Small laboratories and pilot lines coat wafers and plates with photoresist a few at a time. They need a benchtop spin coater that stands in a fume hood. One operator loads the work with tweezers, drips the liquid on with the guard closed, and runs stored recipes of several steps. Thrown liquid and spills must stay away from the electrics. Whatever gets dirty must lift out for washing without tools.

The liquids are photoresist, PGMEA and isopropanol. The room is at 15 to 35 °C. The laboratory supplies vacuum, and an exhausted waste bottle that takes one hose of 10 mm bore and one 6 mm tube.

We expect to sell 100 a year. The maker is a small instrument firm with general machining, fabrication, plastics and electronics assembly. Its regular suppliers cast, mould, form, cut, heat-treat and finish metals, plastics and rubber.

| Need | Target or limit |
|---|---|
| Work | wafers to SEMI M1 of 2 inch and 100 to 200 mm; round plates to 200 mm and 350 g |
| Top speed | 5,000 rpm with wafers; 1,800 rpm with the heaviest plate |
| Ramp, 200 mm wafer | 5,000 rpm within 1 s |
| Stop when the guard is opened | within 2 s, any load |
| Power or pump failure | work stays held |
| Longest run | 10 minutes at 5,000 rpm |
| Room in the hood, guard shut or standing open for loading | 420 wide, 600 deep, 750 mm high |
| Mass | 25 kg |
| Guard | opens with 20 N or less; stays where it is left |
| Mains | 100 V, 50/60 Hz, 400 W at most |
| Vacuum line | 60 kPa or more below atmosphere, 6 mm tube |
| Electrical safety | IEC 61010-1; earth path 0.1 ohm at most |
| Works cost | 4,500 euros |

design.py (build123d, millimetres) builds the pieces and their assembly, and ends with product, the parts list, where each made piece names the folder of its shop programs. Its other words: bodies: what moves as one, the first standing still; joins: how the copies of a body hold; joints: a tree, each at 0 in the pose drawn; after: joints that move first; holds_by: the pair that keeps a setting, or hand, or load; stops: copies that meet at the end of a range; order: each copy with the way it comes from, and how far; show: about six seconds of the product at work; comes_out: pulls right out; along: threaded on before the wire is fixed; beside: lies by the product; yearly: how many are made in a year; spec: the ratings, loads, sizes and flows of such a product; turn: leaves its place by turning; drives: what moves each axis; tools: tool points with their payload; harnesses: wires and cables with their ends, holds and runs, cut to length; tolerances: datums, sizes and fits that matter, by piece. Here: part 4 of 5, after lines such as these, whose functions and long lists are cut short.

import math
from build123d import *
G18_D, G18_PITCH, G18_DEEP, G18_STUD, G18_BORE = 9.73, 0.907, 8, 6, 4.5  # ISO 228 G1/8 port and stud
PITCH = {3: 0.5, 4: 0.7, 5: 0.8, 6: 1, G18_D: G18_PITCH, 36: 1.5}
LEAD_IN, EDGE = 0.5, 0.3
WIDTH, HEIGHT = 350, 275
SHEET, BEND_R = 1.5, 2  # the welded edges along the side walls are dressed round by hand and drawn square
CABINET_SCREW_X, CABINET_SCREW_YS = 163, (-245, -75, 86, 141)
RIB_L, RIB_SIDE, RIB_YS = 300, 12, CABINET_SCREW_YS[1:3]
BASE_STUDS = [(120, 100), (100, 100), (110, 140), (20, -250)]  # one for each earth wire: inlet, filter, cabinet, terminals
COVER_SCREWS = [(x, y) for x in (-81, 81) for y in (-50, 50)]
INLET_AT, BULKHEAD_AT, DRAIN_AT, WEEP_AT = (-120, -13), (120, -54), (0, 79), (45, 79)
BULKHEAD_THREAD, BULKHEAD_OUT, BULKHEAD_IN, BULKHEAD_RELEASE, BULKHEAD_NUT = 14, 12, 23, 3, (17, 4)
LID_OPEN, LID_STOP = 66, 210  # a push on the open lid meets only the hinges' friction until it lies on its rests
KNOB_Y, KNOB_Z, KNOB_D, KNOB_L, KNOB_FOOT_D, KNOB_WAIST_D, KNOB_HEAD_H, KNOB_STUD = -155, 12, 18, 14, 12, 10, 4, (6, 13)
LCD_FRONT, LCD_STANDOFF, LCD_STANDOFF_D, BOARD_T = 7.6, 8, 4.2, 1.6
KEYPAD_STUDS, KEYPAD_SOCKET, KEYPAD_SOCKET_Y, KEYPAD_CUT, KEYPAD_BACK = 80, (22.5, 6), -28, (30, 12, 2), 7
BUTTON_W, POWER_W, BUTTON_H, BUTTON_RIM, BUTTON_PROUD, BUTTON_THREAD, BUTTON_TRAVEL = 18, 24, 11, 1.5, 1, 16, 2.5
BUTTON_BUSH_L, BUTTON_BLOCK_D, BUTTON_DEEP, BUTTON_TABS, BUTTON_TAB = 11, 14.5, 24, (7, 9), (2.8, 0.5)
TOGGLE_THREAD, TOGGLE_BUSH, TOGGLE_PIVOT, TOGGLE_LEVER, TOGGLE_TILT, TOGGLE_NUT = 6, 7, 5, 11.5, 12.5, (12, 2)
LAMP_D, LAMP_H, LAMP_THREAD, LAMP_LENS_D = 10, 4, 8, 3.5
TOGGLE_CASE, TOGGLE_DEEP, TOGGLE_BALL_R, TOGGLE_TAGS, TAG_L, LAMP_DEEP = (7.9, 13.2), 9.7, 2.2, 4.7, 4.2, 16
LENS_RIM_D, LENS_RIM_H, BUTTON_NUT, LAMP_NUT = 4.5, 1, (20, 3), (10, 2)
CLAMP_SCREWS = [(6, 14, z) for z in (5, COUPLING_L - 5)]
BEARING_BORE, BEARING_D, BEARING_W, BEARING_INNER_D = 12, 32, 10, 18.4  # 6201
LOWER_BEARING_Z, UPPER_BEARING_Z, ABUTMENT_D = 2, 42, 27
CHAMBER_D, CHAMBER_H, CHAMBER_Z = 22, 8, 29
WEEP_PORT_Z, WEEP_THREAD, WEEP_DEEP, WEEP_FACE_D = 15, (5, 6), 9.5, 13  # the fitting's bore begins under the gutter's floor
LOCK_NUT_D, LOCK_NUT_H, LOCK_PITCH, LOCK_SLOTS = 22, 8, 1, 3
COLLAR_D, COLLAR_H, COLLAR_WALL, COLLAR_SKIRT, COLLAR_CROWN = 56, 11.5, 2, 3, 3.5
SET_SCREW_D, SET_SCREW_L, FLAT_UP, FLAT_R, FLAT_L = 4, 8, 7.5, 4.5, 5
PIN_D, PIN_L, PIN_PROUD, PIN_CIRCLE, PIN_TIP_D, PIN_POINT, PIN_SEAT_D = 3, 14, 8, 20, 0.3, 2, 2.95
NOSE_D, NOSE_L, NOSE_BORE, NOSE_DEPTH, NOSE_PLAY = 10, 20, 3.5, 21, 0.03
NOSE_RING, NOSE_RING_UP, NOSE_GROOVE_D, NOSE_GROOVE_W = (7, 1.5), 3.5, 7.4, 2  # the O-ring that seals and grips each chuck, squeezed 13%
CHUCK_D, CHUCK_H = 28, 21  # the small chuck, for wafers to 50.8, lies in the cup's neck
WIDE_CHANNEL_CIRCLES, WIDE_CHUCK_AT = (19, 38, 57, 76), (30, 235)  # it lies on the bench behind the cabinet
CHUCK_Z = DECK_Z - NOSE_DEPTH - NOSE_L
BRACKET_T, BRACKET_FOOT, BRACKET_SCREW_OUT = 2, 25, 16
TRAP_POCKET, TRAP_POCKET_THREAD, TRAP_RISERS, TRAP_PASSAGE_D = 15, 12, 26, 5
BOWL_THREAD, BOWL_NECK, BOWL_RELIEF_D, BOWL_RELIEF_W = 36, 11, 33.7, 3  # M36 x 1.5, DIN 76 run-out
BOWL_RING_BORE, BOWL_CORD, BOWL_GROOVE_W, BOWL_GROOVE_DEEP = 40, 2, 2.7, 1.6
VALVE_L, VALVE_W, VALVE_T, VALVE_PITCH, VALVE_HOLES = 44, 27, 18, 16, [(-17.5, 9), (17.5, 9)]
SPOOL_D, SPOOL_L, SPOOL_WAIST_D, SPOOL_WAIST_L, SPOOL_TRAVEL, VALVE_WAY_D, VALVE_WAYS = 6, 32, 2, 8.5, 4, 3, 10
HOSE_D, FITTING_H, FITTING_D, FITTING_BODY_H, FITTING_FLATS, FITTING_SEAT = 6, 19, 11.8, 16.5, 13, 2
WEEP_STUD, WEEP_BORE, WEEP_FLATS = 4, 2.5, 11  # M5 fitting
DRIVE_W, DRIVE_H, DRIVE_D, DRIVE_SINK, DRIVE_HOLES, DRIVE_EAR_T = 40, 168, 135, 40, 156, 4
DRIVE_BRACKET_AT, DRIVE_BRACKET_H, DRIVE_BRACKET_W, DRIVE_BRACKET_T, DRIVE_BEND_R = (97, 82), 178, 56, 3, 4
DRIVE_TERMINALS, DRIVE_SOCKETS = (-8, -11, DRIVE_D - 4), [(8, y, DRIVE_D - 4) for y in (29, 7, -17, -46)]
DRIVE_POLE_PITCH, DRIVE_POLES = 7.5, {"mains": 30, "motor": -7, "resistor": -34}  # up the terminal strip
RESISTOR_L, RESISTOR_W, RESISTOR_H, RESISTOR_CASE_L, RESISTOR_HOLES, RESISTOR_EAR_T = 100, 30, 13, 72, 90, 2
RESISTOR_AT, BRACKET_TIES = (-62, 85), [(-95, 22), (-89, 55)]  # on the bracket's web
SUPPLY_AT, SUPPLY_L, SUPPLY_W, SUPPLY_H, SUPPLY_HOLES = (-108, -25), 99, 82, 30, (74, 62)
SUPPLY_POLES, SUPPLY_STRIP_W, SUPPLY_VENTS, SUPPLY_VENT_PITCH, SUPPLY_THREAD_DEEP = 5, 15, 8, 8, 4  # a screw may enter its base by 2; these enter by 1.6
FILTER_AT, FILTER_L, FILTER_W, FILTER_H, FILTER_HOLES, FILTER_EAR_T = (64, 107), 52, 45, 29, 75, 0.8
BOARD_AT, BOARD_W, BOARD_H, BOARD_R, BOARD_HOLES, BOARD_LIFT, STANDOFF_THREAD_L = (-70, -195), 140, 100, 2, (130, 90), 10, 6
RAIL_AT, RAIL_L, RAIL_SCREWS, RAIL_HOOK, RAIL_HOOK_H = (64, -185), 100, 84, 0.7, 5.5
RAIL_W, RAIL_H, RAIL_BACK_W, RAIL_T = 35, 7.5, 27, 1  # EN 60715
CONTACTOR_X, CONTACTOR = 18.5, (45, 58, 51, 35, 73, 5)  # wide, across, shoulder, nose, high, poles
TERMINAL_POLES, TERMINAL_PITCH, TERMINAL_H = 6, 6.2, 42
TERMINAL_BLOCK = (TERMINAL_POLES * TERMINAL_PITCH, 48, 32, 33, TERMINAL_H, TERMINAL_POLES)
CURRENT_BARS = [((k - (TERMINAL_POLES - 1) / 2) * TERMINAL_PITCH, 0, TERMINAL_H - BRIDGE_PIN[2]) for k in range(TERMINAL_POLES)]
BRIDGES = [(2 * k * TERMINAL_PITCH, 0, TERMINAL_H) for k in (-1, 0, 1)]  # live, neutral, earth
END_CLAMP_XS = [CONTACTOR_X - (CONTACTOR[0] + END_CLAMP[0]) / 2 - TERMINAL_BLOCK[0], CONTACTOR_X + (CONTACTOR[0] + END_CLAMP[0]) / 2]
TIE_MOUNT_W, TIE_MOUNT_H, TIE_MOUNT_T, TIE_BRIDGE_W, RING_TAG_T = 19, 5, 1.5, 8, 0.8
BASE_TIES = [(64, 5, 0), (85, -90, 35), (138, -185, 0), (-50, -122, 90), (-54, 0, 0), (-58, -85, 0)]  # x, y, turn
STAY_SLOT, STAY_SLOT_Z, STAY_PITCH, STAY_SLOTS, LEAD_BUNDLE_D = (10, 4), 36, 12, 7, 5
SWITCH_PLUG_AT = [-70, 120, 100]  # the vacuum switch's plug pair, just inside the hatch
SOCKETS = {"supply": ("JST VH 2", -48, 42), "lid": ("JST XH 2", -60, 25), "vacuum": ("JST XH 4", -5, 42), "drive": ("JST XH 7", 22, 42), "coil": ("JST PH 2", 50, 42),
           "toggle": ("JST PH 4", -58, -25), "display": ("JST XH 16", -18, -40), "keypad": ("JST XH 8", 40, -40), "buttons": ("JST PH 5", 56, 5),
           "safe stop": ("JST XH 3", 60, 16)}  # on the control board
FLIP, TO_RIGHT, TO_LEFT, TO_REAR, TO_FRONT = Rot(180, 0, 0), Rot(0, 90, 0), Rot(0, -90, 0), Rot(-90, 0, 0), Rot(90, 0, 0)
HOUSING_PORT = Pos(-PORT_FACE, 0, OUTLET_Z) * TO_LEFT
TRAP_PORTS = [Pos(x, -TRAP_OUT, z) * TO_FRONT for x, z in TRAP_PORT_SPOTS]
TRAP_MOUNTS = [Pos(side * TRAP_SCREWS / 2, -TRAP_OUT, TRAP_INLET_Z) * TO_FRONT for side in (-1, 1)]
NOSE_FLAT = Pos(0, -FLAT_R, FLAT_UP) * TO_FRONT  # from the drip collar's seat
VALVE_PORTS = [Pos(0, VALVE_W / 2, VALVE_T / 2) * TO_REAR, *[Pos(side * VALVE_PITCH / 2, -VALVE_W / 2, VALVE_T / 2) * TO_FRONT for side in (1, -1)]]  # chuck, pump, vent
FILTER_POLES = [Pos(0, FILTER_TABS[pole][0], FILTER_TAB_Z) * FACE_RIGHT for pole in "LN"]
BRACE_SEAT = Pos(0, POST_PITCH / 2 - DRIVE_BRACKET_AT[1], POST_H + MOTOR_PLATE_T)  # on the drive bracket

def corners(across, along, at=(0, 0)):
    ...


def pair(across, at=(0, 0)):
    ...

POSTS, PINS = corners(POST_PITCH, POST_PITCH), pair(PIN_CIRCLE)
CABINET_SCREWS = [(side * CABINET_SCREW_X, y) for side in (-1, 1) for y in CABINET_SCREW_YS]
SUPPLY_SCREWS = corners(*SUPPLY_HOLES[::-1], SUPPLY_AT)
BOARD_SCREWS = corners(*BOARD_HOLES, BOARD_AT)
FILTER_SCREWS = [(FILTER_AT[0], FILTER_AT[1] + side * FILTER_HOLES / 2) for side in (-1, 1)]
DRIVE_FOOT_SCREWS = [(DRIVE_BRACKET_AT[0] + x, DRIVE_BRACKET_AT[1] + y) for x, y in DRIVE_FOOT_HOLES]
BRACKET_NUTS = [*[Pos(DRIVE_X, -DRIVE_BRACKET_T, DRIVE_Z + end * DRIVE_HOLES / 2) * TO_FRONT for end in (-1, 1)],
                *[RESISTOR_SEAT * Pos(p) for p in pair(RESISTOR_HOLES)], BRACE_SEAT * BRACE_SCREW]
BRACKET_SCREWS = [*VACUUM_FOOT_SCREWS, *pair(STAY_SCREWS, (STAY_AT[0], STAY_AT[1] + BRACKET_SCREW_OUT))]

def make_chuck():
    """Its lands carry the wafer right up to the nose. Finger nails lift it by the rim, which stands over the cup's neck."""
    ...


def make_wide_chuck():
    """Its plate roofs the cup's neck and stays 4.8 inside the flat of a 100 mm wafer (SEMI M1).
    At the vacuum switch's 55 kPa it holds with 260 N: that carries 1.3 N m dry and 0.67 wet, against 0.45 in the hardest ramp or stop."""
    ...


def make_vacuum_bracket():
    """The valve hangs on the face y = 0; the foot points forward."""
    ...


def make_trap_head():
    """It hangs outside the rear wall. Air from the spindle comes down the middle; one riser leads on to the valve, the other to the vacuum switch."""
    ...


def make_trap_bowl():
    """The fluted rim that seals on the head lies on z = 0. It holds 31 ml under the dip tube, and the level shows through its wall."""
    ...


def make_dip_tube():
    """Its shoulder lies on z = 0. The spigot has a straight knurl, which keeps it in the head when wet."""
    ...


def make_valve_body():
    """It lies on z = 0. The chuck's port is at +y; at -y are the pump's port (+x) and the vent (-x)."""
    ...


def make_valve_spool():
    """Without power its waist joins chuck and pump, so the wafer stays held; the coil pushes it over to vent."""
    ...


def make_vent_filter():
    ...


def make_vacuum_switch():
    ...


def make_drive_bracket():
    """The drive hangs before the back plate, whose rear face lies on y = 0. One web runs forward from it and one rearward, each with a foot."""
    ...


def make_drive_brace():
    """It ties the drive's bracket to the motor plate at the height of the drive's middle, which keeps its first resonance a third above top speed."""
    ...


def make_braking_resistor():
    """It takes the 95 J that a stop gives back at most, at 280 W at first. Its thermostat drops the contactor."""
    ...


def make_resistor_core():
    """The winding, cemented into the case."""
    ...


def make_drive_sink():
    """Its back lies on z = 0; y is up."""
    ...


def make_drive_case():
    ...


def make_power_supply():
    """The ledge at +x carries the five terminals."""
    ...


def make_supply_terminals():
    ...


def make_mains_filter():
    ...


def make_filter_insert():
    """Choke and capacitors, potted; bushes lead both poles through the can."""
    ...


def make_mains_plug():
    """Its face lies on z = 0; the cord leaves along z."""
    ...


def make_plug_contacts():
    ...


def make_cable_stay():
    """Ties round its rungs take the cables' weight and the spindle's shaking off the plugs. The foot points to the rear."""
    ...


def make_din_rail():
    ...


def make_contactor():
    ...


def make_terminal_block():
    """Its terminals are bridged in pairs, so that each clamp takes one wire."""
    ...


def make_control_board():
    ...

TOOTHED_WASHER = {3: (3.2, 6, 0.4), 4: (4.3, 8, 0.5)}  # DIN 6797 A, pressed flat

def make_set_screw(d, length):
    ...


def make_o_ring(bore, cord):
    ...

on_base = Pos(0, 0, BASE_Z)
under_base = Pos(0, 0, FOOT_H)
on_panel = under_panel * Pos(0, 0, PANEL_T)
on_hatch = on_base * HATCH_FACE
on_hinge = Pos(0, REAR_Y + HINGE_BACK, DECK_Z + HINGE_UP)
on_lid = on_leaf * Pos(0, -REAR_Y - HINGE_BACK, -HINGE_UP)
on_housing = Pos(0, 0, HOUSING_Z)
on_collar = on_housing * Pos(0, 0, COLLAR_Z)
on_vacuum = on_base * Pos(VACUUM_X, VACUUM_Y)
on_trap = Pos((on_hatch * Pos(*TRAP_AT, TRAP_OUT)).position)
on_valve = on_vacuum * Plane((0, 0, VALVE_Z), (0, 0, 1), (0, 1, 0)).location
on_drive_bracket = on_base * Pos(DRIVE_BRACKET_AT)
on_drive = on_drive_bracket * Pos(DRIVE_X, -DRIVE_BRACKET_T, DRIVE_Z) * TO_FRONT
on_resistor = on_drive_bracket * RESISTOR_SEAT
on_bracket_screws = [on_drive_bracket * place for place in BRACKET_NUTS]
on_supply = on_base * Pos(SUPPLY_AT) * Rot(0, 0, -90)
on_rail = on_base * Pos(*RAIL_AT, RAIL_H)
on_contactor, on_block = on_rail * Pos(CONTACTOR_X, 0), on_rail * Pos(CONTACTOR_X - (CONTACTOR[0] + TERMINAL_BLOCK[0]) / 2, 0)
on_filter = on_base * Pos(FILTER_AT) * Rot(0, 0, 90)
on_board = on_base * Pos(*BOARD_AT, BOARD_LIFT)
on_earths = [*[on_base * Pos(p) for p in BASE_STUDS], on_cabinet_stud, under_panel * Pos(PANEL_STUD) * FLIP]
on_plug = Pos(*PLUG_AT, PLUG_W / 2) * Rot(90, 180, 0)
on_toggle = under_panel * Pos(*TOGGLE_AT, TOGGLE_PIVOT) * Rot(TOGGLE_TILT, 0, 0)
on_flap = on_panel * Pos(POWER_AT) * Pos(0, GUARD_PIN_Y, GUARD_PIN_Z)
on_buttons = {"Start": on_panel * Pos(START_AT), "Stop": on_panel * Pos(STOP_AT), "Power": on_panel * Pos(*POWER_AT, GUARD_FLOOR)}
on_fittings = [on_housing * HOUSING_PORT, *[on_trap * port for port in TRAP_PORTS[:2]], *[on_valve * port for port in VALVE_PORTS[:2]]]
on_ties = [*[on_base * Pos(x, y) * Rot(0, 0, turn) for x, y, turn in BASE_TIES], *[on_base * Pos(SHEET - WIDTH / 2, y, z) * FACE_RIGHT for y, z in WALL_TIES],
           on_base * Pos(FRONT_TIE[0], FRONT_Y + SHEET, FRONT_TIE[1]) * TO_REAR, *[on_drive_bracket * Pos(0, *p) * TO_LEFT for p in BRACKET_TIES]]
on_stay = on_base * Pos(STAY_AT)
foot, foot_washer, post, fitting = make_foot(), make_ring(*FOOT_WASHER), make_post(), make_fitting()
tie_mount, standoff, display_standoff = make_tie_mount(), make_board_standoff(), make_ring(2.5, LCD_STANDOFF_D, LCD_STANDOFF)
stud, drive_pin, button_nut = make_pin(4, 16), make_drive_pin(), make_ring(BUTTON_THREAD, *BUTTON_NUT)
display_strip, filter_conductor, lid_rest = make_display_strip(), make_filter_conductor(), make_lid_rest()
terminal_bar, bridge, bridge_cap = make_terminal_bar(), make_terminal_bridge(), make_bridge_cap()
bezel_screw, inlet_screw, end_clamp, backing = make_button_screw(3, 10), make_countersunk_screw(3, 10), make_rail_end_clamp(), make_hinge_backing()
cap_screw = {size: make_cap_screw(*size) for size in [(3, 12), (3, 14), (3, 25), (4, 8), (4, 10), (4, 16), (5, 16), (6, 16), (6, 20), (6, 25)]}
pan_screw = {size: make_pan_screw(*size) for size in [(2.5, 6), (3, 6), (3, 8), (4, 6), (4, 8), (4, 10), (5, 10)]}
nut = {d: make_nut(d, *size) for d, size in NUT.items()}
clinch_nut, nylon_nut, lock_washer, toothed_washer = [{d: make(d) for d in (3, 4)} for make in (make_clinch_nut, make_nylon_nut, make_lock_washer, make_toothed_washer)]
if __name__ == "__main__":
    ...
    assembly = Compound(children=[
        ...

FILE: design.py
        on_collar * NOSE_FLAT * Pos(0, 0, SET_SCREW_L) * make_set_screw(SET_SCREW_D, SET_SCREW_L),  # Collar set screw-1
        *[on_collar * Pos(*p, COLLAR_H + PIN_PROUD - PIN_L) * drive_pin for p in PINS],  # Drive pin
        Pos(0, 0, CHUCK_Z) * make_chuck(),  # Chuck-1
        Pos(WIDE_CHUCK_AT) * make_wide_chuck(),  # Wide chuck-1
        Pos(0, 0, CHUCK_Z + NOSE_RING_UP) * make_o_ring(*NOSE_RING),  # Chuck O-ring-1

        on_vacuum * make_vacuum_bracket(),  # Vacuum bracket-1
        *[on_base * Pos(*p, BRACKET_T) * cap_screw[4, 8] for p in BRACKET_SCREWS],  # Bracket screw
        on_trap * make_trap_head(),  # Trap head-1
        on_trap * make_trap_bowl(),  # Trap bowl-1
        on_trap * Pos(0, 0, BOWL_GROOVE_DEEP / 2) * make_o_ring(BOWL_RING_BORE, BOWL_CORD),  # Trap O-ring-1
        on_trap * Pos(0, 0, TRAP_POCKET) * make_dip_tube(),  # Dip tube-1
        *[on_trap * mount * Pos(0, 0, SHEET) * cap_screw[4, 10] for mount in TRAP_MOUNTS],  # Trap screw
        on_trap * TRAP_PORTS[2] * make_vacuum_switch(),  # Vacuum switch-1
        on_valve * make_valve_body(),  # Solenoid valve-1
        on_valve * make_valve_spool(),  # Solenoid valve spool-1
        *[on_valve * Pos(*p, VALVE_T) * cap_screw[3, 25] for p in VALVE_HOLES],  # Valve screw
        *[on_valve * Pos(*p, -BRACKET_T) * FLIP * nut[3] for p in VALVE_HOLES],  # Valve nut
        on_valve * VALVE_PORTS[2] * make_vent_filter(),  # Vent filter-1
        *[place * fitting for place in on_fittings[:-1]],  # Push-in fitting
        on_fittings[-1] * fitting,  # Check fitting-1

        on_drive_bracket * make_drive_bracket(),  # Drive bracket-1
        *[place * Pos(0, 0, -DRIVE_BRACKET_T) * FLIP * clinch_nut[4] for place in on_bracket_screws],  # Bracket clinch nut
        *[on_base * Pos(*p, DRIVE_BRACKET_T) * cap_screw[4, 8] for p in DRIVE_FOOT_SCREWS],  # Drive bracket screw
        on_drive_bracket * BRACE_SEAT * make_drive_brace(),  # Drive brace-1
        on_bracket_screws[-1] * Pos(0, 0, DRIVE_BRACKET_T) * cap_screw[4, 10],  # Brace screw-1
        on_drive * make_drive_sink(),  # Servo drive sink-1
        on_drive * make_drive_case(),  # Servo drive-1
        *[place * Pos(0, 0, DRIVE_EAR_T) * pan_screw[4, 10] for place in on_bracket_screws[:2]],  # Drive screw
        on_resistor * make_braking_resistor(),  # Braking resistor-1
        on_resistor * make_resistor_core(),  # Braking resistor core-1
        *[place * Pos(0, 0, RESISTOR_EAR_T) * pan_screw[4, 8] for place in on_bracket_screws[2:4]],  # Resistor screw
        on_supply * make_power_supply(),  # Power supply-1
        on_supply * make_supply_terminals(),  # Supply terminals-1
        *[under_base * Pos(p) * FLIP * toothed_washer[3] for p in SUPPLY_SCREWS],  # Supply lock washer
        *[under_base * Pos(*p, -TOOTHED_WASHER[3][2]) * FLIP * pan_screw[3, 6] for p in SUPPLY_SCREWS],  # Supply screw
        on_filter * make_mains_filter(),  # Mains filter-1
        on_filter * make_filter_insert(),  # Mains filter insert-1
        *[on_filter * pole * filter_conductor for pole in FILTER_POLES],  # Mains filter conductor
        *[on_base * Pos(*p, FILTER_EAR_T) * pan_screw[4, 6] for p in FILTER_SCREWS],  # Filter screw
        on_base * Pos(RAIL_AT) * make_din_rail(),  # DIN rail-1
        *[on_base * Pos(*p, RAIL_T) * pan_screw[4, 6] for p in pair(RAIL_SCREWS, RAIL_AT)],  # Rail screw
        on_contactor * make_contactor(),  # Contactor-1
        on_block * make_terminal_block(),  # Terminal block-1
        *[on_block * Pos(p) * terminal_bar for p in CURRENT_BARS],  # Terminal bar
        *[on_block * Pos(p) * bridge for p in BRIDGES],  # Terminal bridge
        *[on_block * Pos(p) * bridge_cap for p in BRIDGES],  # Bridge cap
        *[on_rail * Pos(x, 0) * end_clamp for x in END_CLAMP_XS],  # Rail end clamp
        *[place * tie_mount for place in on_ties],  # Tie mount
        on_stay * make_cable_stay(),  # Cable stay-1
        on_board * make_control_board(),  # Control board-1
        *[on_base * Pos(p) * standoff for p in BOARD_SCREWS],  # Board standoff
        *[on_base * Pos(*p, BOARD_LIFT + BOARD_T) * pan_screw[3, 6] for p in BOARD_SCREWS],  # Board screw
        on_plug * make_mains_plug(),  # Mains plug-1
        on_plug * make_plug_contacts(),  # Mains plug contacts-1
    ])


# ---------------------------------------------------------------- product


def point(place, x=0, y=0, z=0):
    return [round(v, 3) for v in (place * Pos(x, y, z)).position]


def way(place, x=0, y=0, z=0):
    return [round(v, 6) for v in (place * Pos(x, y, z)).position - place.position]


def copies(name, last, first=1):
    return [f"{name}-{k}" for k in range(first, last + 1)]


def made(name, material, finish, **more):
    return {name: {"folder": name.lower().replace(" ", "_"), "material": material, "finish": finish, **more}}


def unit(sold_as, material, finish, grams, *threads, **more):
    return {"bought": sold_as, "material": material, "finish": finish, "grams": grams, **({"threads": list(threads)} if threads else {}), **more}


def stainless(standard):
    return {"bought": standard, "material": "stainless steel 304", "finish": "stainless steel"}


def hardened(standard):
    """A self-clinching part in the grade that bites into stainless sheet."""
    return {**stainless(standard), "material": "stainless steel 420"}


def thread(male, d, pitch, start, end):
    return {"male": male, "d": d, "pitch": pitch, "from": list(start), "to": list(end)}


def axial_thread(male, d, pitch, start, end):
    return thread(male, d, pitch, (0, 0, start), (0, 0, end))


def port_thread(port):
    return thread(False, G18_D, G18_PITCH, point(port), point(port, z=-G18_DEEP))


def limits(datums, *features):
    """The drawing of a round piece; its datums are the seat and the register, as (radius, height)."""
    return {"general": "ISO 2768-mK", "datums": [[r, 0, z] for r, z in datums], "features": list(features)}


def fit(r, z, size, position=None):
    return {"at": [r, 0, z], "size": size, "ra": 0.8, **({"position": position} if position else {})}


def level(r, z, within):
    return {"at": [r, 0, z], "place": within}


def put(what, side=None, travel=30):
    return {"put": [what] if isinstance(what, str) else what, **({"from": side, "travel": travel} if side else {})}


def end(copy, by, place, **more):
    """A wire, plug or hose that leaves its place along z."""
    return {"on": copy, "by": by, "at": point(place), "out": way(place, z=1), "row": way(place, x=1), **more}


def fitting_end(k, copy=None):
    return end(copy or f"Push-in fitting-{k}", "fitting", on_fittings[k - 1] * Pos(0, 0, FITTING_H))


def union_end(copy, at):
    return end(copy, "fitting", on_hatch * Pos(*at, -BULKHEAD_IN) * FLIP)


def plug_half(out, mates):
    return {"by": "JST SM 2", "at": SWITCH_PLUG_AT, "out": out, "row": RIGHT, "mates": mates}


def tabs(copy, by, place, pins, **more):
    return end(copy, by, place, pins={name: point(place, *p) for name, p in pins.items()}, **more)


def ring_end(k, turn):
    """The ring lies between toothed washer and nut, turned about the stud."""
    place = on_earths[k - 1] * Pos(0, 0, TOOTHED_WASHER[4][2]) * Rot(0, 0, turn)
    return {"on": f"Earth stud-{k}", "by": "ring M4", "at": point(place), "out": way(place, x=1), "row": way(place, z=1)}


def rail_end(copy, place, sizes, side, used):
    wide, across, shoulder, *_, poles = sizes
    pitch, middle = wide / poles, sum(used) / len(used)
    face = place * Pos((middle - 0.5) * pitch - wide / 2, side * across / 2, shoulder / 2) * Rot(-90 * side, 0, 0)
    return tabs(copy, "ferrule", face, {str(k): ((k - middle) * pitch, 0) for k in used})


def contactor_end(side, *used):
    return rail_end("Contactor-1", on_contactor, CONTACTOR, side, used)


def block_end(side, *used):
    return rail_end("Terminal block-1", on_block, TERMINAL_BLOCK, side, used)


def drive_end(poles):
    return end("Servo drive-1", "ferrule", on_drive * Pos(DRIVE_TERMINALS) * Pos(0, DRIVE_POLES[poles]) * Rot(0, 0, 90), pitch=DRIVE_POLE_PITCH)


def socket(name, **more):
    return {"board": "Control board-1", "ref": f"J{list(SOCKETS).index(name) + 1}", **more}


def leads(*targets, size="AWG24", amps=0.2):
    """Wires from a socket of the control board, pin by pin: (net, far end, colour)."""
    return [[net, f"board.{k}", to, f"{size} {colour}", amps] for k, (net, to, colour) in enumerate(targets, 1)]


def ties(*numbers, **more):
    return {f"t{k}": {"tie": f"Tie mount-{k}", "at": point(on_ties[k - 1], z=TIE_MOUNT_H + 3), "along": way(on_ties[k - 1], y=1), **more} for k in numbers}


def on_rung(k, side, d):
    """A tie that holds a bundle, d across, before (-1) or behind (1) a rung of the cable stay."""
    return {"stay": {"tie": "Cable stay-1", "at": point(on_stay, 0, (BRACKET_T + side * (BRACKET_T + d + 0.5)) / 2, STAY_SLOT_Z + (k - 0.5) * STAY_PITCH), "along": RIGHT}}


def mains(live_from, live_to, neutral_from, neutral_to, stage=""):
    return [[f"L{stage}", live_from, live_to, "AWG18 black 600 V", 3], [f"N{stage}", neutral_from, neutral_to, "AWG18 white 600 V", 3]]


def earth(start, finish):
    return ["PE", start, finish, "AWG18 green-yellow 600 V"]


def bond(name, first, last, length, after):
    return {"name": name, "after": after, "ends": {"a": first, "b": last}, "runs": [["a", length, "b"]], "wires": [earth("a.1", f"b.{min(last.get('pins', [1]))}")]}

def cable(name, kind, d, first, last, *route, rung=None, cores=None, amps=0, **more):
    size, holds = {"d": d} if d else {}, {"holds": on_rung(*rung, d)} if rung else {}
    wires = {"cores": [[net, str(k), str(k), colour, amps] for k, (net, colour) in enumerate(cores.items(), 1)]} if cores else {}
    return {"name": name, "ends": {"a": first, "b": last}, "runs": [["a", *route, "b"]], "cables": [{"kind": kind, "from": "a", "to": "b", **size, **wires}], **holds, **more}


def hose(name, *way_round):
    return cable(name, "PFA hose 6x4", HOSE_D, *way_round, after="@cabinet")


ABOVE, BELOW, LEFT, RIGHT, BEFORE, BEHIND = [0, 0, 1], [0, 0, -1], [-1, 0, 0], [1, 0, 0], [0, -1, 0], [0, 1, 0]
PANEL_FRONT, PANEL_BACK = way(on_panel, z=1), way(on_panel, z=-1)
LID_INSIDE, LID_BACK = way(on_lid, z=-1), way(on_lid, y=1)

POLISHED, TINTED = "polished stainless steel", "#9498a8 clear"
FOOT = "tapered rubber foot 30 x 16 with a moulded-in washer, for M5, 21 kg"
HINGE = "torque hinge 44 wide, 1.5 N m, opens 220 degrees, for M4"
MOTOR = "flat AC servo motor 80 flange, 76 long, 0.4 kW, 100 V, 0.21 N m/A, rotor 1.0 kg cm2, 3000 rpm, 6000 rpm at most, with encoder"
SERVO_DRIVE = "servo drive 0.2 kW, 100 V, 3.1 A, 40 x 168 x 135, with a gain select input, and safe stop input SS1 with a settable stop torque"
BEARING = "ball bearing 6201-2Z/C3, 12 x 32 x 10, shielded and greased for life"  # C3, as the seals warm the spindle
RESISTOR = "aluminium-housed braking resistor 30 ohm 60 W, 100 x 30 x 13, with a thermostat that opens at 150 C, with leads"
DISPLAY = "character LCD module 2004, 20 x 4, 98 x 60, 5 V"
KEYPAD = "sealed keypad 4 x 4, pitch 19.05, flange 108 x 108, matrix, 24 V 10 mA"
START = "square push button 16 mm, momentary, green, 1 NO, 24 V 3 A"
STOP = "square push button 16 mm, momentary, red, 1 NC, 24 V 3 A"
POWER = "oblong push button 16 mm, 24 x 18, latching, green, 2-pole, 125 V 5 A, lit from its switched side, in a guard with a sprung flap"
TOGGLE = "miniature toggle switch, bush M6x0.75, on-on, SPDT, 3 A 250 V"
LAMP = "panel indicator lamp 8 mm, LED, 24 V DC, green"
SUPPLY = "switch-mode power supply in a case 99 x 82 x 30, 85 to 264 V in, 24 V 50 W, 2.2 A"
FILTER = "mains filter 250 V 6 A, chassis mount, 4.8 mm tabs"
TERMINALS = "six feed-through terminals for a 35 mm rail, 4 mm2, 32 A, with three insulated two-pole bridges"
CORD = "mains cord set, moulded three-pin flat-blade plug to C13, 3 x 0.75 mm2, 125 V 7 A"
VALVE = "direct-acting solenoid valve 3/2 for vacuum, normally open, lapped metal spool, G1/8, 24 V DC 4 W, continuous duty, spring return"

SIDE_WALLS = ["Left wall-1", "Right wall-1"]
LID_WALLS = ["Lid front wall-1", "Lid rear wall-1", "Lid left wall-1", "Lid right wall-1"]
TIE_MOUNTS = copies("Tie mount", len(on_ties))
BASE_MOUNTS, BRACKET_MOUNTS = TIE_MOUNTS[:len(BASE_TIES)], TIE_MOUNTS[-len(BRACKET_TIES):]
*WALL_MOUNTS, FRONT_MOUNT = TIE_MOUNTS[len(BASE_TIES):-len(BRACKET_TIES)]
LEFT_NUTS, RIGHT_NUTS = copies("Wall clinch nut", len(CABINET_SCREW_YS)), copies("Wall clinch nut", len(CABINET_SCREWS), len(CABINET_SCREW_YS) + 1)
RAIL_DEVICES = ["Contactor-1", "Terminal block-1", *copies("Rail end clamp", 2)]
TOP_RPM, WAFER_RPM = 6000, 5000  # the drive's, and what the board allows until the grip is tested
SEAT_ZS, LAPPED_R = [z + BEARING_W / 2 for z in (LOWER_BEARING_Z, UPPER_BEARING_Z)], CHUCK_D / 2 - LEAD_IN
BEARING_SEATS = [[BEARING_BORE / 2, 0, z] for z in SEAT_ZS]

product = {
    "name": "benchtop spin coater",
    "yearly": 100,
    "pieces": {
        **made("Base plate", "mild steel S235", "zinc steel"),
        **made("Base rib", "mild steel S235", "zinc steel"),
        **made("Cabinet shell", "stainless steel 304", POLISHED),
        **made("Left wall", "stainless steel 304", POLISHED),
        **made("Right wall", "stainless steel 304", POLISHED),
        **made("Hinge backing", "stainless steel 304", "stainless steel"),
        **made("Well", "stainless steel 304", "stainless steel"),
        **made("Well neck", "stainless steel 304", "stainless steel"),
        **made("Drain pipe", "stainless steel 304", "stainless steel"),
        **made("Drain gusset", "stainless steel 304", "stainless steel"),
        **made("Rear cover", "aluminium 5052-H32", "aluminium"),
        **made("Cup", "stainless steel 304", POLISHED),
        **made("Cup neck", "stainless steel 304", POLISHED),
        **made("Splash ring", "stainless steel 304", POLISHED),
        **made("Lid top", "PVC", TINTED),
        **made("Lid front wall", "PVC", TINTED),
        **made("Lid rear wall", "PVC", TINTED),
        **made("Lid left wall", "PVC", TINTED),
        **made("Lid right wall", "PVC", TINTED),
        **made("Lid rest", "acetal (POM)", "black plastic"),
        **made("Panel gasket", "foam", "black rubber"),
        **made("Display gasket", "foam", "black rubber"),
        **made("Control panel", "aluminium 5052-H32", "#ececee paint"),
        **made("Display bezel", "aluminium 6061-T6", "black anodised"),
        **made("Display pane", "acrylic", "clear"),
        **made("Post", "aluminium 6061-T6", "aluminium"),
        **made("Motor plate", "aluminium 6061-T6", "aluminium"),
        **made("Coupling housing", "aluminium 6061-T6", "aluminium"),
        **made("Spindle housing", "aluminium 6061-T6", "aluminium", threads=[port_thread(HOUSING_PORT)]),
        **made("Bearing cap", "aluminium 6061-T6", "aluminium"),
        **made("Spindle", "stainless steel 420", "stainless steel"),
        **made("Slinger", "stainless steel 304", "stainless steel"),
        **made("Drip collar", "aluminium 6061-T6", "black anodised"),
        **made("Drive pin", "stainless steel 304", "stainless steel"),
        **made("Chuck", "acetal (POM)", "black plastic"),
        **made("Wide chuck", "aluminium 6061-T6", "black anodised"),
        **made("Vacuum bracket", "galvanised steel DX51D", "zinc steel"),
        **made("Trap head", "aluminium 6061-T6", "aluminium", threads=[axial_thread(False, BOWL_THREAD, PITCH[BOWL_THREAD], 0, TRAP_POCKET_THREAD), *map(port_thread, TRAP_PORTS)]),
        **made("Trap bowl", "PP", "#e8e8e0 clear", threads=[axial_thread(True, BOWL_THREAD, PITCH[BOWL_THREAD], BOWL_RELIEF_W, BOWL_NECK)]),
        **made("Dip tube", "stainless steel 304", "stainless steel"),
        **made("Drive bracket", "aluminium 5052-H32", "aluminium"),
        **made("Drive brace", "aluminium 5052-H32", "aluminium"),
        **made("Cable stay", "galvanised steel DX51D", "zinc steel"),
        **made("Control board", "FR4", "green"),

        "Foot": unit(FOOT, "rubber", "black rubber", 10.5),
        "Foot washer": unit(FOOT, "zinc steel", "zinc steel", 0.8),
        "Caution label": unit("self-adhesive safety label 50 x 50", "PVC", "white plastic", 0.6),
        "Warning label": unit("self-adhesive safety label 31 x 55", "PVC", "white plastic", 0.4),
        "Hinge fixed leaf": unit(HINGE, "zinc die-cast", "black paint", 46),
        "Hinge moving leaf": unit(HINGE, "zinc die-cast", "black paint", 14),
        "Lid knob": unit("mushroom knob 18 x 14 with a steel stud M6 x 13", "bakelite", "black plastic", 7, axial_thread(True, KNOB_STUD[0], 1, 0, -KNOB_STUD[1])),
        "Interlock magnet": unit("actuating magnet for a reed switch, two ears", "ABS", "black plastic", 12),
        "Interlock switch": unit("magnetic reed switch, 1 NO, 24 V 0.5 A, with leads", "ABS", "black plastic", 8),
        "Grommet": unit("rubber grommet for a 12 mm hole, bore 2.5, 1.5 mm panel", "rubber", "black rubber", 1.1, flexible=True),
        "Drain grommet": unit("rubber grommet for a 16 mm hole, bore 10, 1.5 mm panel", "rubber EPDM", "black rubber", 1.3, flexible=True),
        "Drain cap": unit("push-on rubber cap for a 10 mm tube, 13 deep", "rubber EPDM", "black rubber", 1.2),

        "Display board": unit(DISPLAY, "glass-filled epoxy board", "green", 19),
        "Display frame": unit(DISPLAY, "mild steel", "black", 15),
        "Display screen": unit(DISPLAY, "glass and acrylic light guide", "#7f86b8 plastic", 31),
        "Display contact strip": unit(DISPLAY, "silicone", "grey rubber", 1.3),
        "Keypad frame": unit(KEYPAD, "ABS", "black plastic", 40, *[thread(True, 3, 0.5, (*p, 0), (*p, -KEYPAD_BACK)) for p in corners(KEYPAD_STUDS, KEYPAD_STUDS)]),
        "Keypad keys": unit(KEYPAD, "silicone", "#ecdcb8 plastic", 15),
        "Keypad face": unit(KEYPAD, "PC", "#a9a6b4 plastic", 4),
        "Start switch": unit(START, "PBT", "black plastic", 9, axial_thread(True, BUTTON_THREAD, 1, 0, -BUTTON_BUSH_L)),
        "Start button": unit(START, "PC", "#62c850 plastic", 1.5),
        "Stop switch": unit(STOP, "PBT", "black plastic", 9, axial_thread(True, BUTTON_THREAD, 1, 0, -BUTTON_BUSH_L)),
        "Stop button": unit(STOP, "PC", "#e04850 plastic", 1.5),
        "Power switch": unit(POWER, "PBT", "black plastic", 10, axial_thread(True, BUTTON_THREAD, 1, 0, -BUTTON_BUSH_L)),
        "Power button": unit(POWER, "PC", "#58e8a0 plastic", 1.5),
        "Button nut": unit("round panel nut M16x1, 20 wide, 3 thick", "brass", "nickel", 2.8, axial_thread(False, BUTTON_THREAD, 1, 0, BUTTON_NUT[1])),
        "Guard base": unit(POWER, "acetal (POM)", "black plastic", 4),
        "Guard flap": unit(POWER, "PC", "clear", 1),
        "Vacuum toggle switch": unit(TOGGLE, "brass", "nickel", 3.5, axial_thread(True, TOGGLE_THREAD, 0.75, 0, TOGGLE_BUSH)),
        "Vacuum toggle lever": unit(TOGGLE, "brass", "chrome", 0.9),
        "Toggle nut": unit("slotted round panel nut M6x0.75, 12 wide, 2 thick", "brass", "chrome", 1.4, axial_thread(False, TOGGLE_THREAD, 0.75, 0, TOGGLE_NUT[1])),
        "Vacuum lamp": unit(LAMP, "brass", "chrome", 4.5, axial_thread(True, LAMP_THREAD, 0.75, 0, -LAMP_DEEP)),
        "Vacuum lamp lens": unit(LAMP, "PC", "#2f7a68 plastic", 0.1),
        "Lamp nut": unit("panel nut M8x0.75, 10 across flats", "brass", "nickel", 0.6, axial_thread(False, LAMP_THREAD, 0.75, 0, LAMP_NUT[1])),

        "Servo motor case": unit(MOTOR, "aluminium and steel", "black paint", 1383),
        "Servo motor shaft": unit(MOTOR, "steel C45", "steel", 117),
        "Coupling": unit("bellows coupling 10 N m, 40 x 44, bores 14 and 10 with keyways", "aluminium hubs, stainless steel bellows", "aluminium", 90,
                         *[thread(False, 4, 0.7, (-0.5, y, z), (-12, y, z)) for _, y, z in CLAMP_SCREWS]),
        "Spindle key": unit("parallel key DIN6885 A 3 x 3 x 10", "steel C45", "steel", 0.7),
        "Bearing inner ring": unit(BEARING, "bearing steel 100Cr6", "steel", 12),
        "Bearing outer ring": unit(BEARING, "bearing steel 100Cr6", "steel", 25),
        "Lock nut": unit("precision lock nut M12 x 1, 22 x 8, radial screws", "alloy steel 42CrMo4", "blackened steel", 16, axial_thread(False, BEARING_BORE, LOCK_PITCH, 0, LOCK_NUT_H)),
        "Shaft seal": unit("rotary shaft seal 17 x 26 x 7, low-friction filled PTFE lip of 0.1 N/mm and gasket in a 316 case, no elastomer", "PTFE", "stainless steel", 5, flexible=True),
        "Cap seal": unit("rotary shaft seal 12 x 22 x 7, low-friction filled PTFE lip of 0.1 N/mm and gasket in a 316 case, no elastomer", "PTFE", "stainless steel", 4, flexible=True),
        "Cap sealing washer": unit("bonded seal M3, 7.5 x 1, stainless ring with an EPDM lip", "stainless steel 316", "stainless steel", 0.25),
        "Bearing wave washer": unit("wave spring washer for bearing 6201, 31.6 x 26.4 x 0.4, 50 N", "spring steel", "bright steel", 0.74, flexible=True),
        "Spindle circlip": unit("shaft circlip DIN 471 12 x 1, groove 11.5 x 1.1", "spring steel", "blackened spring steel", 0.5),
        "Collar set screw": stainless("ISO4026 M4x8"),
        "Chuck O-ring": {"bought": "ORING 7x1.5", "material": "rubber EPDM"},  # it bears esters and ketones
        "Well O-ring": {"bought": "ORING 80x3", "material": "rubber EPDM"},

        "Solenoid valve": unit(VALVE, "aluminium", "aluminium", 130, *map(port_thread, VALVE_PORTS)),
        "Solenoid valve spool": unit(VALVE, "stainless steel 430", "steel", 6),
        "Vent filter": unit("sintered silencer G1/8", "brass", "brass", 8, axial_thread(True, G18_D, G18_PITCH, 0, -G18_STUD)),
        "Vacuum switch": unit("vacuum switch G1/8, preset and sealed at -55 kPa, 24 V 0.1 A, with leads", "PBT", "grey plastic", 35, axial_thread(True, G18_D, G18_PITCH, 0, -G18_STUD)),
        "Push-in fitting": unit("stainless push-in fitting G1/8, 6 mm tube, straight, EPDM seals, 10 bar", "stainless steel 316", "stainless steel", 13,
                                axial_thread(True, G18_D, G18_PITCH, 0, -G18_STUD)),
        "Check fitting": unit("push-in fitting G1/8 with a check valve for vacuum, free from thread to tube, 6 mm tube", "brass", "nickel", 14,
                              axial_thread(True, G18_D, G18_PITCH, 0, -G18_STUD)),  # it keeps the vacuum if the pump stops
        "Vacuum inlet": unit("push-in bulkhead union M14x1, 6 mm tube", "brass", "nickel", 28, axial_thread(True, BULKHEAD_THREAD, 1, 0, BULKHEAD_RELEASE - BULKHEAD_IN)),
        "Vacuum inlet nut": unit("panel nut M14x1, 17 across flats", "brass", "nickel", 3, axial_thread(False, BULKHEAD_THREAD, 1, 0, BULKHEAD_NUT[1])),
        "Weep fitting": unit("stainless push-in fitting M5, 6 mm tube, straight, with an inner hexagon, EPDM seals, 10 bar", "stainless steel 316", "stainless steel", 11,
                             axial_thread(True, WEEP_THREAD[0], PITCH[WEEP_THREAD[0]], 0, -WEEP_STUD)),
        "Weep outlet": unit("stainless push-in bulkhead union M14x1, 6 mm tube, EPDM seals", "stainless steel 316", "stainless steel", 27,
                            axial_thread(True, BULKHEAD_THREAD, 1, 0, BULKHEAD_RELEASE - BULKHEAD_IN)),  # drops in its clear tube to the waste bottle tell of a worn seal
        "Weep outlet nut": unit("stainless panel nut M14x1, 17 across flats", "stainless steel 316", "stainless steel", 3, axial_thread(False, BULKHEAD_THREAD, 1, 0, BULKHEAD_NUT[1])),
        "Trap O-ring": {"bought": "ORING 40x2", "material": "rubber EPDM"},

        "Servo drive sink": unit(SERVO_DRIVE, "aluminium", "aluminium", 320),
        "Servo drive": unit(SERVO_DRIVE, "PC-ABS V0", "dark grey plastic", 480),
        "Braking resistor": unit(RESISTOR, "aluminium", "aluminium", 34),
        "Braking resistor core": unit(RESISTOR, "steatite", "white ceramic", 40),
        "Power supply": unit(SUPPLY, "aluminium", "aluminium", 215, *[thread(False, 3, 0.5, (*p, 0), (*p, SUPPLY_THREAD_DEEP)) for p in corners(*SUPPLY_HOLES)]),
        "Supply terminals": unit(SUPPLY, "PBT", "black plastic", 15),
        "Mains filter": unit(FILTER, "tinned steel", "zinc steel", 45),
        "Mains filter insert": unit(FILTER, "PA6", "black plastic", 55),
        "Mains filter conductor": unit(FILTER, "brass", "nickel", 2.1),
        "Mains inlet": unit("IEC appliance inlet C14, 10 A, with fuse T5 A, screwed, 4.8 mm tabs", "PA6", "black plastic", 18),
        "Mains plug": unit(CORD, "PVC", "black plastic", 20),
        "Mains plug contacts": unit(CORD, "brass", "nickel", 7),
        "DIN rail": unit("top-hat rail EN 60715 35 x 7.5, 100 long", "zinc steel", "zinc steel", 35),
        "Contactor": unit("miniature contactor for a 35 mm rail, 3-pole 9 A, coil 24 V DC 3 W", "PA6-GF30 V0", "light grey plastic", 130),
        "Terminal block": unit(TERMINALS, "PA6-GF30 V0", "light grey plastic", 40),
        "Terminal bar": unit(TERMINALS, "brass", "nickel", 2.7),
        "Terminal bridge": unit(TERMINALS, "copper", "nickel", 1.4),
        "Bridge cap": unit(TERMINALS, "PA6", "red plastic", 0.2),
        "Rail end clamp": unit("snap-on end clamp for a 35 mm rail, 5 wide", "PA6", "grey plastic", 5),
        "Tie mount": unit("self-adhesive tie mount 19 x 19", "PA6", "white plastic", 0.8),
        "Board standoff": unit("brass standoff M3 x 10, male-female, stud 6 long", "brass", "brass", 2.2,
                               axial_thread(True, 3, 0.5, 0, -STANDOFF_THREAD_L), axial_thread(False, 3, 0.5, BOARD_LIFT, BOARD_LIFT - STANDOFF_THREAD_L)),

        "Foot screw": stainless("ISO7045 M5x10"),
        "Wall clinch nut": hardened("CLINCH M4"),
        "Shell clinch nut": hardened("CLINCH M4"),
        "Panel clinch nut": hardened("CLINCH M3"),
        "Interlock clinch nut": hardened("CLINCH M3"),
        "Bracket clinch nut": {"bought": "CLINCH M4"},
        "Cabinet washer": unit("thick washer DIN 7349 4.3 x 12 x 1.6", "stainless steel 304", "stainless steel", 1.2),
        "Cabinet screw": stainless("ISO7045 M4x10"),
        "Earth stud": hardened("STUD M4x16"),
        "Earth toothed washer": unit("toothed lock washer DIN 6797 A 4.3", "spring steel", "zinc steel", 0.1),
        "Earth nut": stainless("ISO4032 M4"),
        "Cover screw": stainless("ISO7045 M4x8"),
        "Inlet screw": stainless("ISO10642 M3x10"),
        "Inlet nut": stainless("ISO10511 M3"),
        "Knob washer": stainless("ISO7089 M6"),
        "Knob nut": stainless("ISO4032 M6"),
        "Hinge lock washer": unit("spring lock washer DIN 7980 4", "stainless steel 301", "stainless steel", 0.23),
        "Hinge cabinet screw": stainless("ISO7380 M4x10"),
        "Rest screw": stainless("ISO4762 M6x25"),
        "Hinge lid screw": stainless("ISO4762 M4x10"),
        "Magnet washer": stainless("ISO7089 M3"),
        "Magnet lock washer": unit("spring lock washer DIN 7980 3", "stainless steel 301", "stainless steel", 0.13),
        "Magnet screw": stainless("ISO4762 M3x12"),
        "Interlock washer": stainless("ISO7089 M3"),
        "Interlock lock washer": unit("spring lock washer DIN 7980 3", "stainless steel 301", "stainless steel", 0.13),
        "Interlock screw": stainless("ISO4762 M3x12"),
        "Panel spacer": unit("spacer washer 3.2 x 6 x 1", "stainless steel 304", "stainless steel", 0.16),
        "Panel screw": stainless("ISO7045 M3x8"),
        "Bezel screw": {"bought": "ISO7380 M3x10", "finish": "blackened steel"},
        "Bezel nut": stainless("ISO4032 M3"),
        "Display standoff": {"bought": "STANDOFF M2.5x8"},
        "Display screw": stainless("ISO7045 M2.5x6"),
        "Keypad nut": stainless("ISO4032 M3"),
        "Post screw": stainless("ISO4762 M6x16"),
        "Plate screw": stainless("ISO4762 M6x20"),
        "Motor screw": stainless("ISO4762 M5x16"),
        "Clamp screw": {"bought": "ISO4762 M4x16"},
        "Flange screw": stainless("ISO4762 M5x16"),
        "Housing screw": stainless("ISO4762 M4x16"),
        "Cap screw": stainless("ISO4762 M3x14"),
        "Bracket screw": stainless("ISO4762 M4x8"),
        "Trap screw": stainless("ISO4762 M4x10"),
        "Valve screw": stainless("ISO4762 M3x25"),
        "Valve nut": stainless("ISO4032 M3"),
        "Drive bracket screw": stainless("ISO4762 M4x8"),
        "Brace screw": stainless("ISO4762 M4x10"),
        "Brace plate screw": stainless("ISO4762 M6x25"),
        "Drive screw": stainless("ISO7045 M4x10"),
        "Resistor screw": stainless("ISO7045 M4x8"),
        "Supply lock washer": unit("toothed lock washer DIN 6797 A 3.2", "spring steel", "zinc steel", 0.05),
        "Supply screw": stainless("ISO7045 M3x6"),
        "Filter screw": stainless("ISO7045 M4x6"),
        "Rail screw": stainless("ISO7045 M4x6"),
        "Board screw": stainless("ISO7045 M3x6"),
    },
    "bodies": {
        "frame": ["Base plate-1"],
        "spindle": ["Spindle-1", "Spindle key-1", "Coupling-1", "Servo motor shaft-1", "Lock nut-1", "Drip collar-1", *copies("Bearing inner ring", 2),
                    "Spindle circlip-1", "Slinger-1", "Collar set screw-1", "Chuck O-ring-1", *copies("Clamp screw", 2), *copies("Drive pin", 2)],
        "chuck": ["Chuck-1"],
        "lid": ["Lid top-1", *LID_WALLS, *copies("Hinge moving leaf", 2), *copies("Hinge lid screw", 4), "Lid knob-1", "Knob washer-1", "Knob nut-1",
                "Interlock magnet-1", *copies("Magnet washer", 2), *copies("Magnet lock washer", 2), *copies("Magnet screw", 2),
                *copies("Hinge lock washer", 8, 5)],
        "valve spool": ["Solenoid valve spool-1"],
        "toggle lever": ["Vacuum toggle lever-1"],
        "guard flap": ["Guard flap-1"],
        **{f"{name.lower()} button": [f"{name} button-1"] for name in on_buttons},
    },
    "joins": [
        *[[wall, "Cabinet shell-1", "weld"] for wall in SIDE_WALLS],  # TIG, ground flush and polished
        *[[f"Hinge backing-{k}", sheet, "weld"] for k, wall in enumerate(SIDE_WALLS, 1) for sheet in ("Cabinet shell-1", wall)],  # TIG, all round from inside
        ["Well-1", "Cabinet shell-1", "weld"],  # TIG, tight all round, as the electrics lie below
        *[[piece, "Well-1", "weld"] for piece in ("Well neck-1", "Drain pipe-1")],  # TIG, tight all round, with a copper plug in the neck
        ["Cup neck-1", "Cup-1", "weld"],  # TIG, tight all round, then polished
        *[[rib, "Base plate-1", "weld"] for rib in copies("Base rib", len(RIB_YS))],  # stitched on both sides, clamped flat
        *[["Drain gusset-1", piece, "weld"] for piece in ("Well-1", "Drain pipe-1")],  # TIG, stitched
        ["Drain cap-1", "Drain pipe-1", "press"],
        *[[nut, "Left wall-1", "press"] for nut in [*LEFT_NUTS, *copies("Interlock clinch nut", 2)]],
        *[[nut, "Right wall-1", "press"] for nut in RIGHT_NUTS],
        *[[nut, "Cabinet shell-1", "press"] for nut in [*copies("Shell clinch nut", len(COVER_SCREWS)), *copies("Panel clinch nut", 6)]],
        *[[nut, "Drive bracket-1", "press"] for nut in copies("Bracket clinch nut", len(BRACKET_NUTS))],
        *[[stud, "Base plate-1", "press"] for stud in copies("Earth stud", len(BASE_STUDS))],
        ["Earth stud-5", "Cabinet shell-1", "press"],
        ["Earth stud-6", "Control panel-1", "press"],
        ["Panel gasket-1", "Cabinet shell-1", "glue"],
        *[[mount, "Base plate-1", "glue"] for mount in BASE_MOUNTS],
        *[[mount, "Left wall-1", "glue"] for mount in WALL_MOUNTS],
        [FRONT_MOUNT, "Cabinet shell-1", "glue"],
        *[[mount, "Drive bracket-1", "glue"] for mount in BRACKET_MOUNTS],
        ["Caution label-1", "Cabinet shell-1", "glue"],
        ["Warning label-1", "Cabinet shell-1", "glue"],
        ["Cup-1", "Cabinet shell-1", "rests"],
        ["Splash ring-1", "Cup-1", "rests"],
        *[[wall, "Lid top-1", "glue"] for wall in LID_WALLS],  # solvent cement
        *[[side, end, "glue"] for end in LID_WALLS[:2] for side in LID_WALLS[2:]],
        *[[standoff, "Control panel-1", "press"] for standoff in copies("Display standoff", 4)],
        *[[ring, "Spindle-1", "press"] for ring in copies("Bearing inner ring", 2)],
        ["Spindle circlip-1", "Spindle-1", "snap"],
        *[[pin, "Drip collar-1", "press"] for pin in copies("Drive pin", 2)],
        *[[seal, "Spindle housing-1", "press"] for seal in copies("Shaft seal", 2)],
        ["Cap seal-1", "Bearing cap-1", "press"],
        ["Coupling-1", "Servo motor shaft-1", "clamp"],
        ["Coupling-1", "Spindle-1", "clamp"],
        ["Dip tube-1", "Trap head-1", "press"],
        *[[device, "DIN rail-1", "snap"] for device in RAIL_DEVICES],
    ],
    "joints": [
        {"name": "spin", "type": "hinge", "on": "frame", "moves": "spindle", "at": point(on_housing, z=CHAMBER_Z), "axis": ABOVE},
        {"name": "chuck lift", "type": "slide", "on": "spindle", "moves": "chuck", "at": [0, 0, CHUCK_Z], "axis": ABOVE, "range": [0, NOSE_L], "comes_out": True,
         "holds_by": ["Chuck O-ring-1", "Chuck-1"]},
        {"name": "lid", "type": "hinge", "on": "frame", "moves": "lid", "at": point(on_hinge), "axis": LEFT, "range": [-LID_OPEN, LID_STOP - LID_OPEN],
         "holds_by": ["Hinge fixed leaf-1", "Hinge moving leaf-1"]},
        {"name": "valve", "type": "slide", "on": "frame", "moves": "valve spool", "at": point(on_valve, z=VALVE_T / 2), "axis": BELOW, "range": [0, SPOOL_TRAVEL]},
        {"name": "vacuum toggle", "type": "hinge", "on": "frame", "moves": "toggle lever", "at": point(on_toggle), "axis": LEFT, "range": [0, 2 * TOGGLE_TILT],
         "holds_by": ["Vacuum toggle switch-1", "Vacuum toggle lever-1"]},
        {"name": "guard", "type": "hinge", "on": "frame", "moves": "guard flap", "at": point(on_flap), "axis": LEFT, "range": [0, 90]},
        *[{"name": name.lower(), "type": "slide", "on": "frame", "moves": f"{name.lower()} button", "at": point(place), "axis": PANEL_BACK, "range": [0, BUTTON_TRAVEL]}
          for name, place in on_buttons.items()],
    ],
    "stops": [
        {"joint": "lid", "at": -LID_OPEN, "between": ["Lid front wall-1", "Cabinet shell-1"]},
        *[{"joint": "lid", "at": LID_STOP - LID_OPEN, "between": ["Lid top-1", f"Lid rest-{k}"]} for k in (1, 2)],
        {"joint": "chuck lift", "at": 0, "between": ["Chuck-1", "Drip collar-1"]},
    ],
    # The motor is sized by its rotor, to which the rated load is 22 to 1; its torque is what the drive's 3.1 A, and 9.3 A at peak, give.
    "drives": [
        {"joint": "spin", "by": ["Servo motor case-1", "Servo motor shaft-1"], "rated": 0.64, "peak": 1.9, "speed": 6 * TOP_RPM, "brake": False},
        {"joint": "valve", "by": ["Solenoid valve-1", "Solenoid valve spool-1"], "rated": 10, "peak": 10, "speed": 200, "brake": False},
    ],
    "tools": [{"on": "Chuck-1", "at": [0, 0, CHUCK_Z + CHUCK_H], "payload_kg": 0.5}],
    # Each earth nut is only run on at its step, and is tightened over its ring when that wire is laid
    # The feet's screws, the collar's set screw and all screws of the spindle unit take medium thread lock, and the panel's screws thread sealant.
    "order": [
        put("Base plate-1"),
        put(copies("Base rib", len(RIB_YS)), BELOW),
        put(copies("Earth stud", len(BASE_STUDS)), BELOW),
        put(copies("Earth toothed washer", len(BASE_STUDS)), ABOVE),
        put(copies("Earth nut", len(BASE_STUDS)), ABOVE),
        put(BASE_MOUNTS, ABOVE),
        *[put([f"Foot-{k}", f"Foot washer-{k}"], BELOW) for k in range(1, 5)],
        put(copies("Foot screw", 4), BELOW),
        put(copies("Post", 4), ABOVE),
        put(copies("Post screw", 4), BELOW),
        {"group": "motor", "steps": [
            put("Motor plate-1"),
            put(["Servo motor case-1", "Servo motor shaft-1"], BELOW, 50),
            put(copies("Motor screw", 4), BELOW, 100),
            {"group": "coupling", "steps": [put("Coupling-1"), put(copies("Clamp screw", 2), RIGHT)]},
            put("@coupling", ABOVE),
            put("Coupling housing-1", ABOVE, 70),
            put(copies("Flange screw", 4), ABOVE, 80)]},
        put("@motor", ABOVE, 120),
        put(copies("Plate screw", 3), ABOVE),
        {"group": "spindle", "steps": [
            put("Spindle housing-1"),
            put("Shaft seal-1", BELOW),
            put("Shaft seal-2", ABOVE),
            put("Spindle-1", ABOVE, 100),  # a fitting sleeve leads it through the lips
            put("Slinger-1", BELOW, 50),
            put(["Bearing inner ring-1", "Bearing outer ring-1"], BELOW, 50),
            put("Lock nut-1", BELOW, 40),
            put(["Bearing inner ring-2", "Bearing outer ring-2"], ABOVE, 70),
            put("Spindle circlip-1", ABOVE, 60),
            put("Spindle key-1", BEFORE),
            put("Push-in fitting-1", LEFT),
            put("Weep fitting-1", BEHIND)]},
        put("@spindle", ABOVE, 50),
        put(copies("Housing screw", 4), ABOVE, 90),  # then the coupling's clamp screws are tightened through the window
        {"group": "vacuum", "steps": [
            put("Vacuum bracket-1"),
            {"group": "valve", "steps": [
                put(["Solenoid valve-1", "Solenoid valve spool-1"]),
                put("Push-in fitting-4", RIGHT),
                put("Check fitting-1", LEFT),
                put("Vent filter-1", LEFT)]},
            put("@valve", BEHIND, 60),
            put(copies("Valve screw", 2), BEHIND),
            put(copies("Valve nut", 2), BEFORE)]},
        put("@vacuum", ABOVE),
        put(copies("Bracket screw", 2), ABOVE),
        {"group": "drive", "steps": [
            put("Drive bracket-1"),
            put(copies("Bracket clinch nut", 2), BEHIND),
            put(copies("Bracket clinch nut", len(BRACKET_NUTS), 3), RIGHT, 60),
            put(["Braking resistor-1", "Braking resistor core-1"], LEFT),
            put(BRACKET_MOUNTS, LEFT),
            put(copies("Resistor screw", 2), LEFT),
            put(["Servo drive sink-1", "Servo drive-1"], BEFORE, 130),
            put(copies("Drive screw", 2), BEFORE, 150)]},
        put("@drive", ABOVE),
        put(copies("Drive bracket screw", 4), ABOVE),
        put("Drive brace-1", ABOVE, 90),
        put("Brace screw-1", LEFT),
        put("Brace plate screw-1", ABOVE),
        put("Cable stay-1", ABOVE),
        put(copies("Bracket screw", 4, 3), ABOVE),
        put(["Power supply-1", "Supply terminals-1"], ABOVE),
        put(copies("Supply lock washer", 4), BELOW),
        put(copies("Supply screw", 4), BELOW),
        put(["Mains filter-1", "Mains filter insert-1", *copies("Mains filter conductor", 2)], ABOVE),
        put(copies("Filter screw", 2), ABOVE),
        put("DIN rail-1", ABOVE),
        put(copies("Rail screw", 2), ABOVE),
        put("Contactor-1", ABOVE, 80),
        put(["Terminal block-1", *copies("Terminal bar", TERMINAL_POLES), *copies("Terminal bridge", len(BRIDGES)), *copies("Bridge cap", len(BRIDGES))], ABOVE, 80),
        put(copies("Rail end clamp", 2), ABOVE, 80),
        put(copies("Board standoff", 4), ABOVE),
        put("Control board-1", ABOVE),
        put(copies("Board screw", 4), ABOVE),
        {"group": "cabinet", "steps": [
            put("Cabinet shell-1"),
            put(copies("Shell clinch nut", len(COVER_SCREWS)), BEFORE),
            put(copies("Panel clinch nut", 6), PANEL_BACK),
            put("Earth stud-5", BEHIND),
            {"put": copies("Hinge backing", 2), "path": [[0, -25, 0], [0, 0, -HEIGHT]]},
            {"group": "well", "steps": [put("Well-1"), put("Well neck-1", ABOVE), put("Drain pipe-1", BELOW), put("Drain gusset-1", BEHIND)]},
            {"put": ["@well"], "turn": {"at": point(on_hatch, *DRAIN_AT), "axis": RIGHT, "angle": 8}, "path": [[0, -30, -4], [0, 0, -HEIGHT]]},  # pipe first
            {"group": "left wall", "steps": [put("Left wall-1"), put(LEFT_NUTS, ABOVE), put(copies("Interlock clinch nut", 2), RIGHT)]},
            put("@left wall", LEFT),
            {"group": "right wall", "steps": [put("Right wall-1"), put(RIGHT_NUTS, ABOVE)]},
            put("@right wall", RIGHT),
            put("Earth toothed washer-5", BEFORE),
            put("Earth nut-5", BEFORE),
            put(copies("Lid rest", 2), BEHIND),
            put(copies("Rest screw", 2), BEFORE),
            put("Drain grommet-1", BEHIND, 40),
            put("Mains inlet-1", BEHIND, 50),
            put(copies("Inlet screw", 2), BEHIND),
            put(copies("Inlet nut", 2), BEFORE, 40),
            put(["Vacuum inlet-1", "Weep outlet-1"], BEHIND, 40),
            put(["Vacuum inlet nut-1", "Weep outlet nut-1"], BEFORE),
            {"group": "trap", "steps": [put("Trap head-1"), put("Dip tube-1", BELOW)]},
            put("@trap", BEHIND),
            put(copies("Trap screw", 2), BEFORE),
            put("Vacuum switch-1", BEFORE),
            put(copies("Push-in fitting", 3, 2), BEFORE, 40),
            {"put": WALL_MOUNTS, "path": [[2, 0, 0], [0, 0, -40], [30, 0, -30], [0, 0, -HEIGHT]]},
            {"put": [FRONT_MOUNT], "path": [[0, 10, 0], [0, 0, -HEIGHT]]},
            put("Grommet-1", LEFT),
            put("Interlock switch-1", LEFT),
            put(copies("Interlock washer", 2), LEFT),
            put(copies("Interlock lock washer", 2), LEFT),
            put(copies("Interlock screw", 2), LEFT)]},
        put("@cabinet", ABOVE, 300),
        put("Bearing wave washer-1", ABOVE, 80),
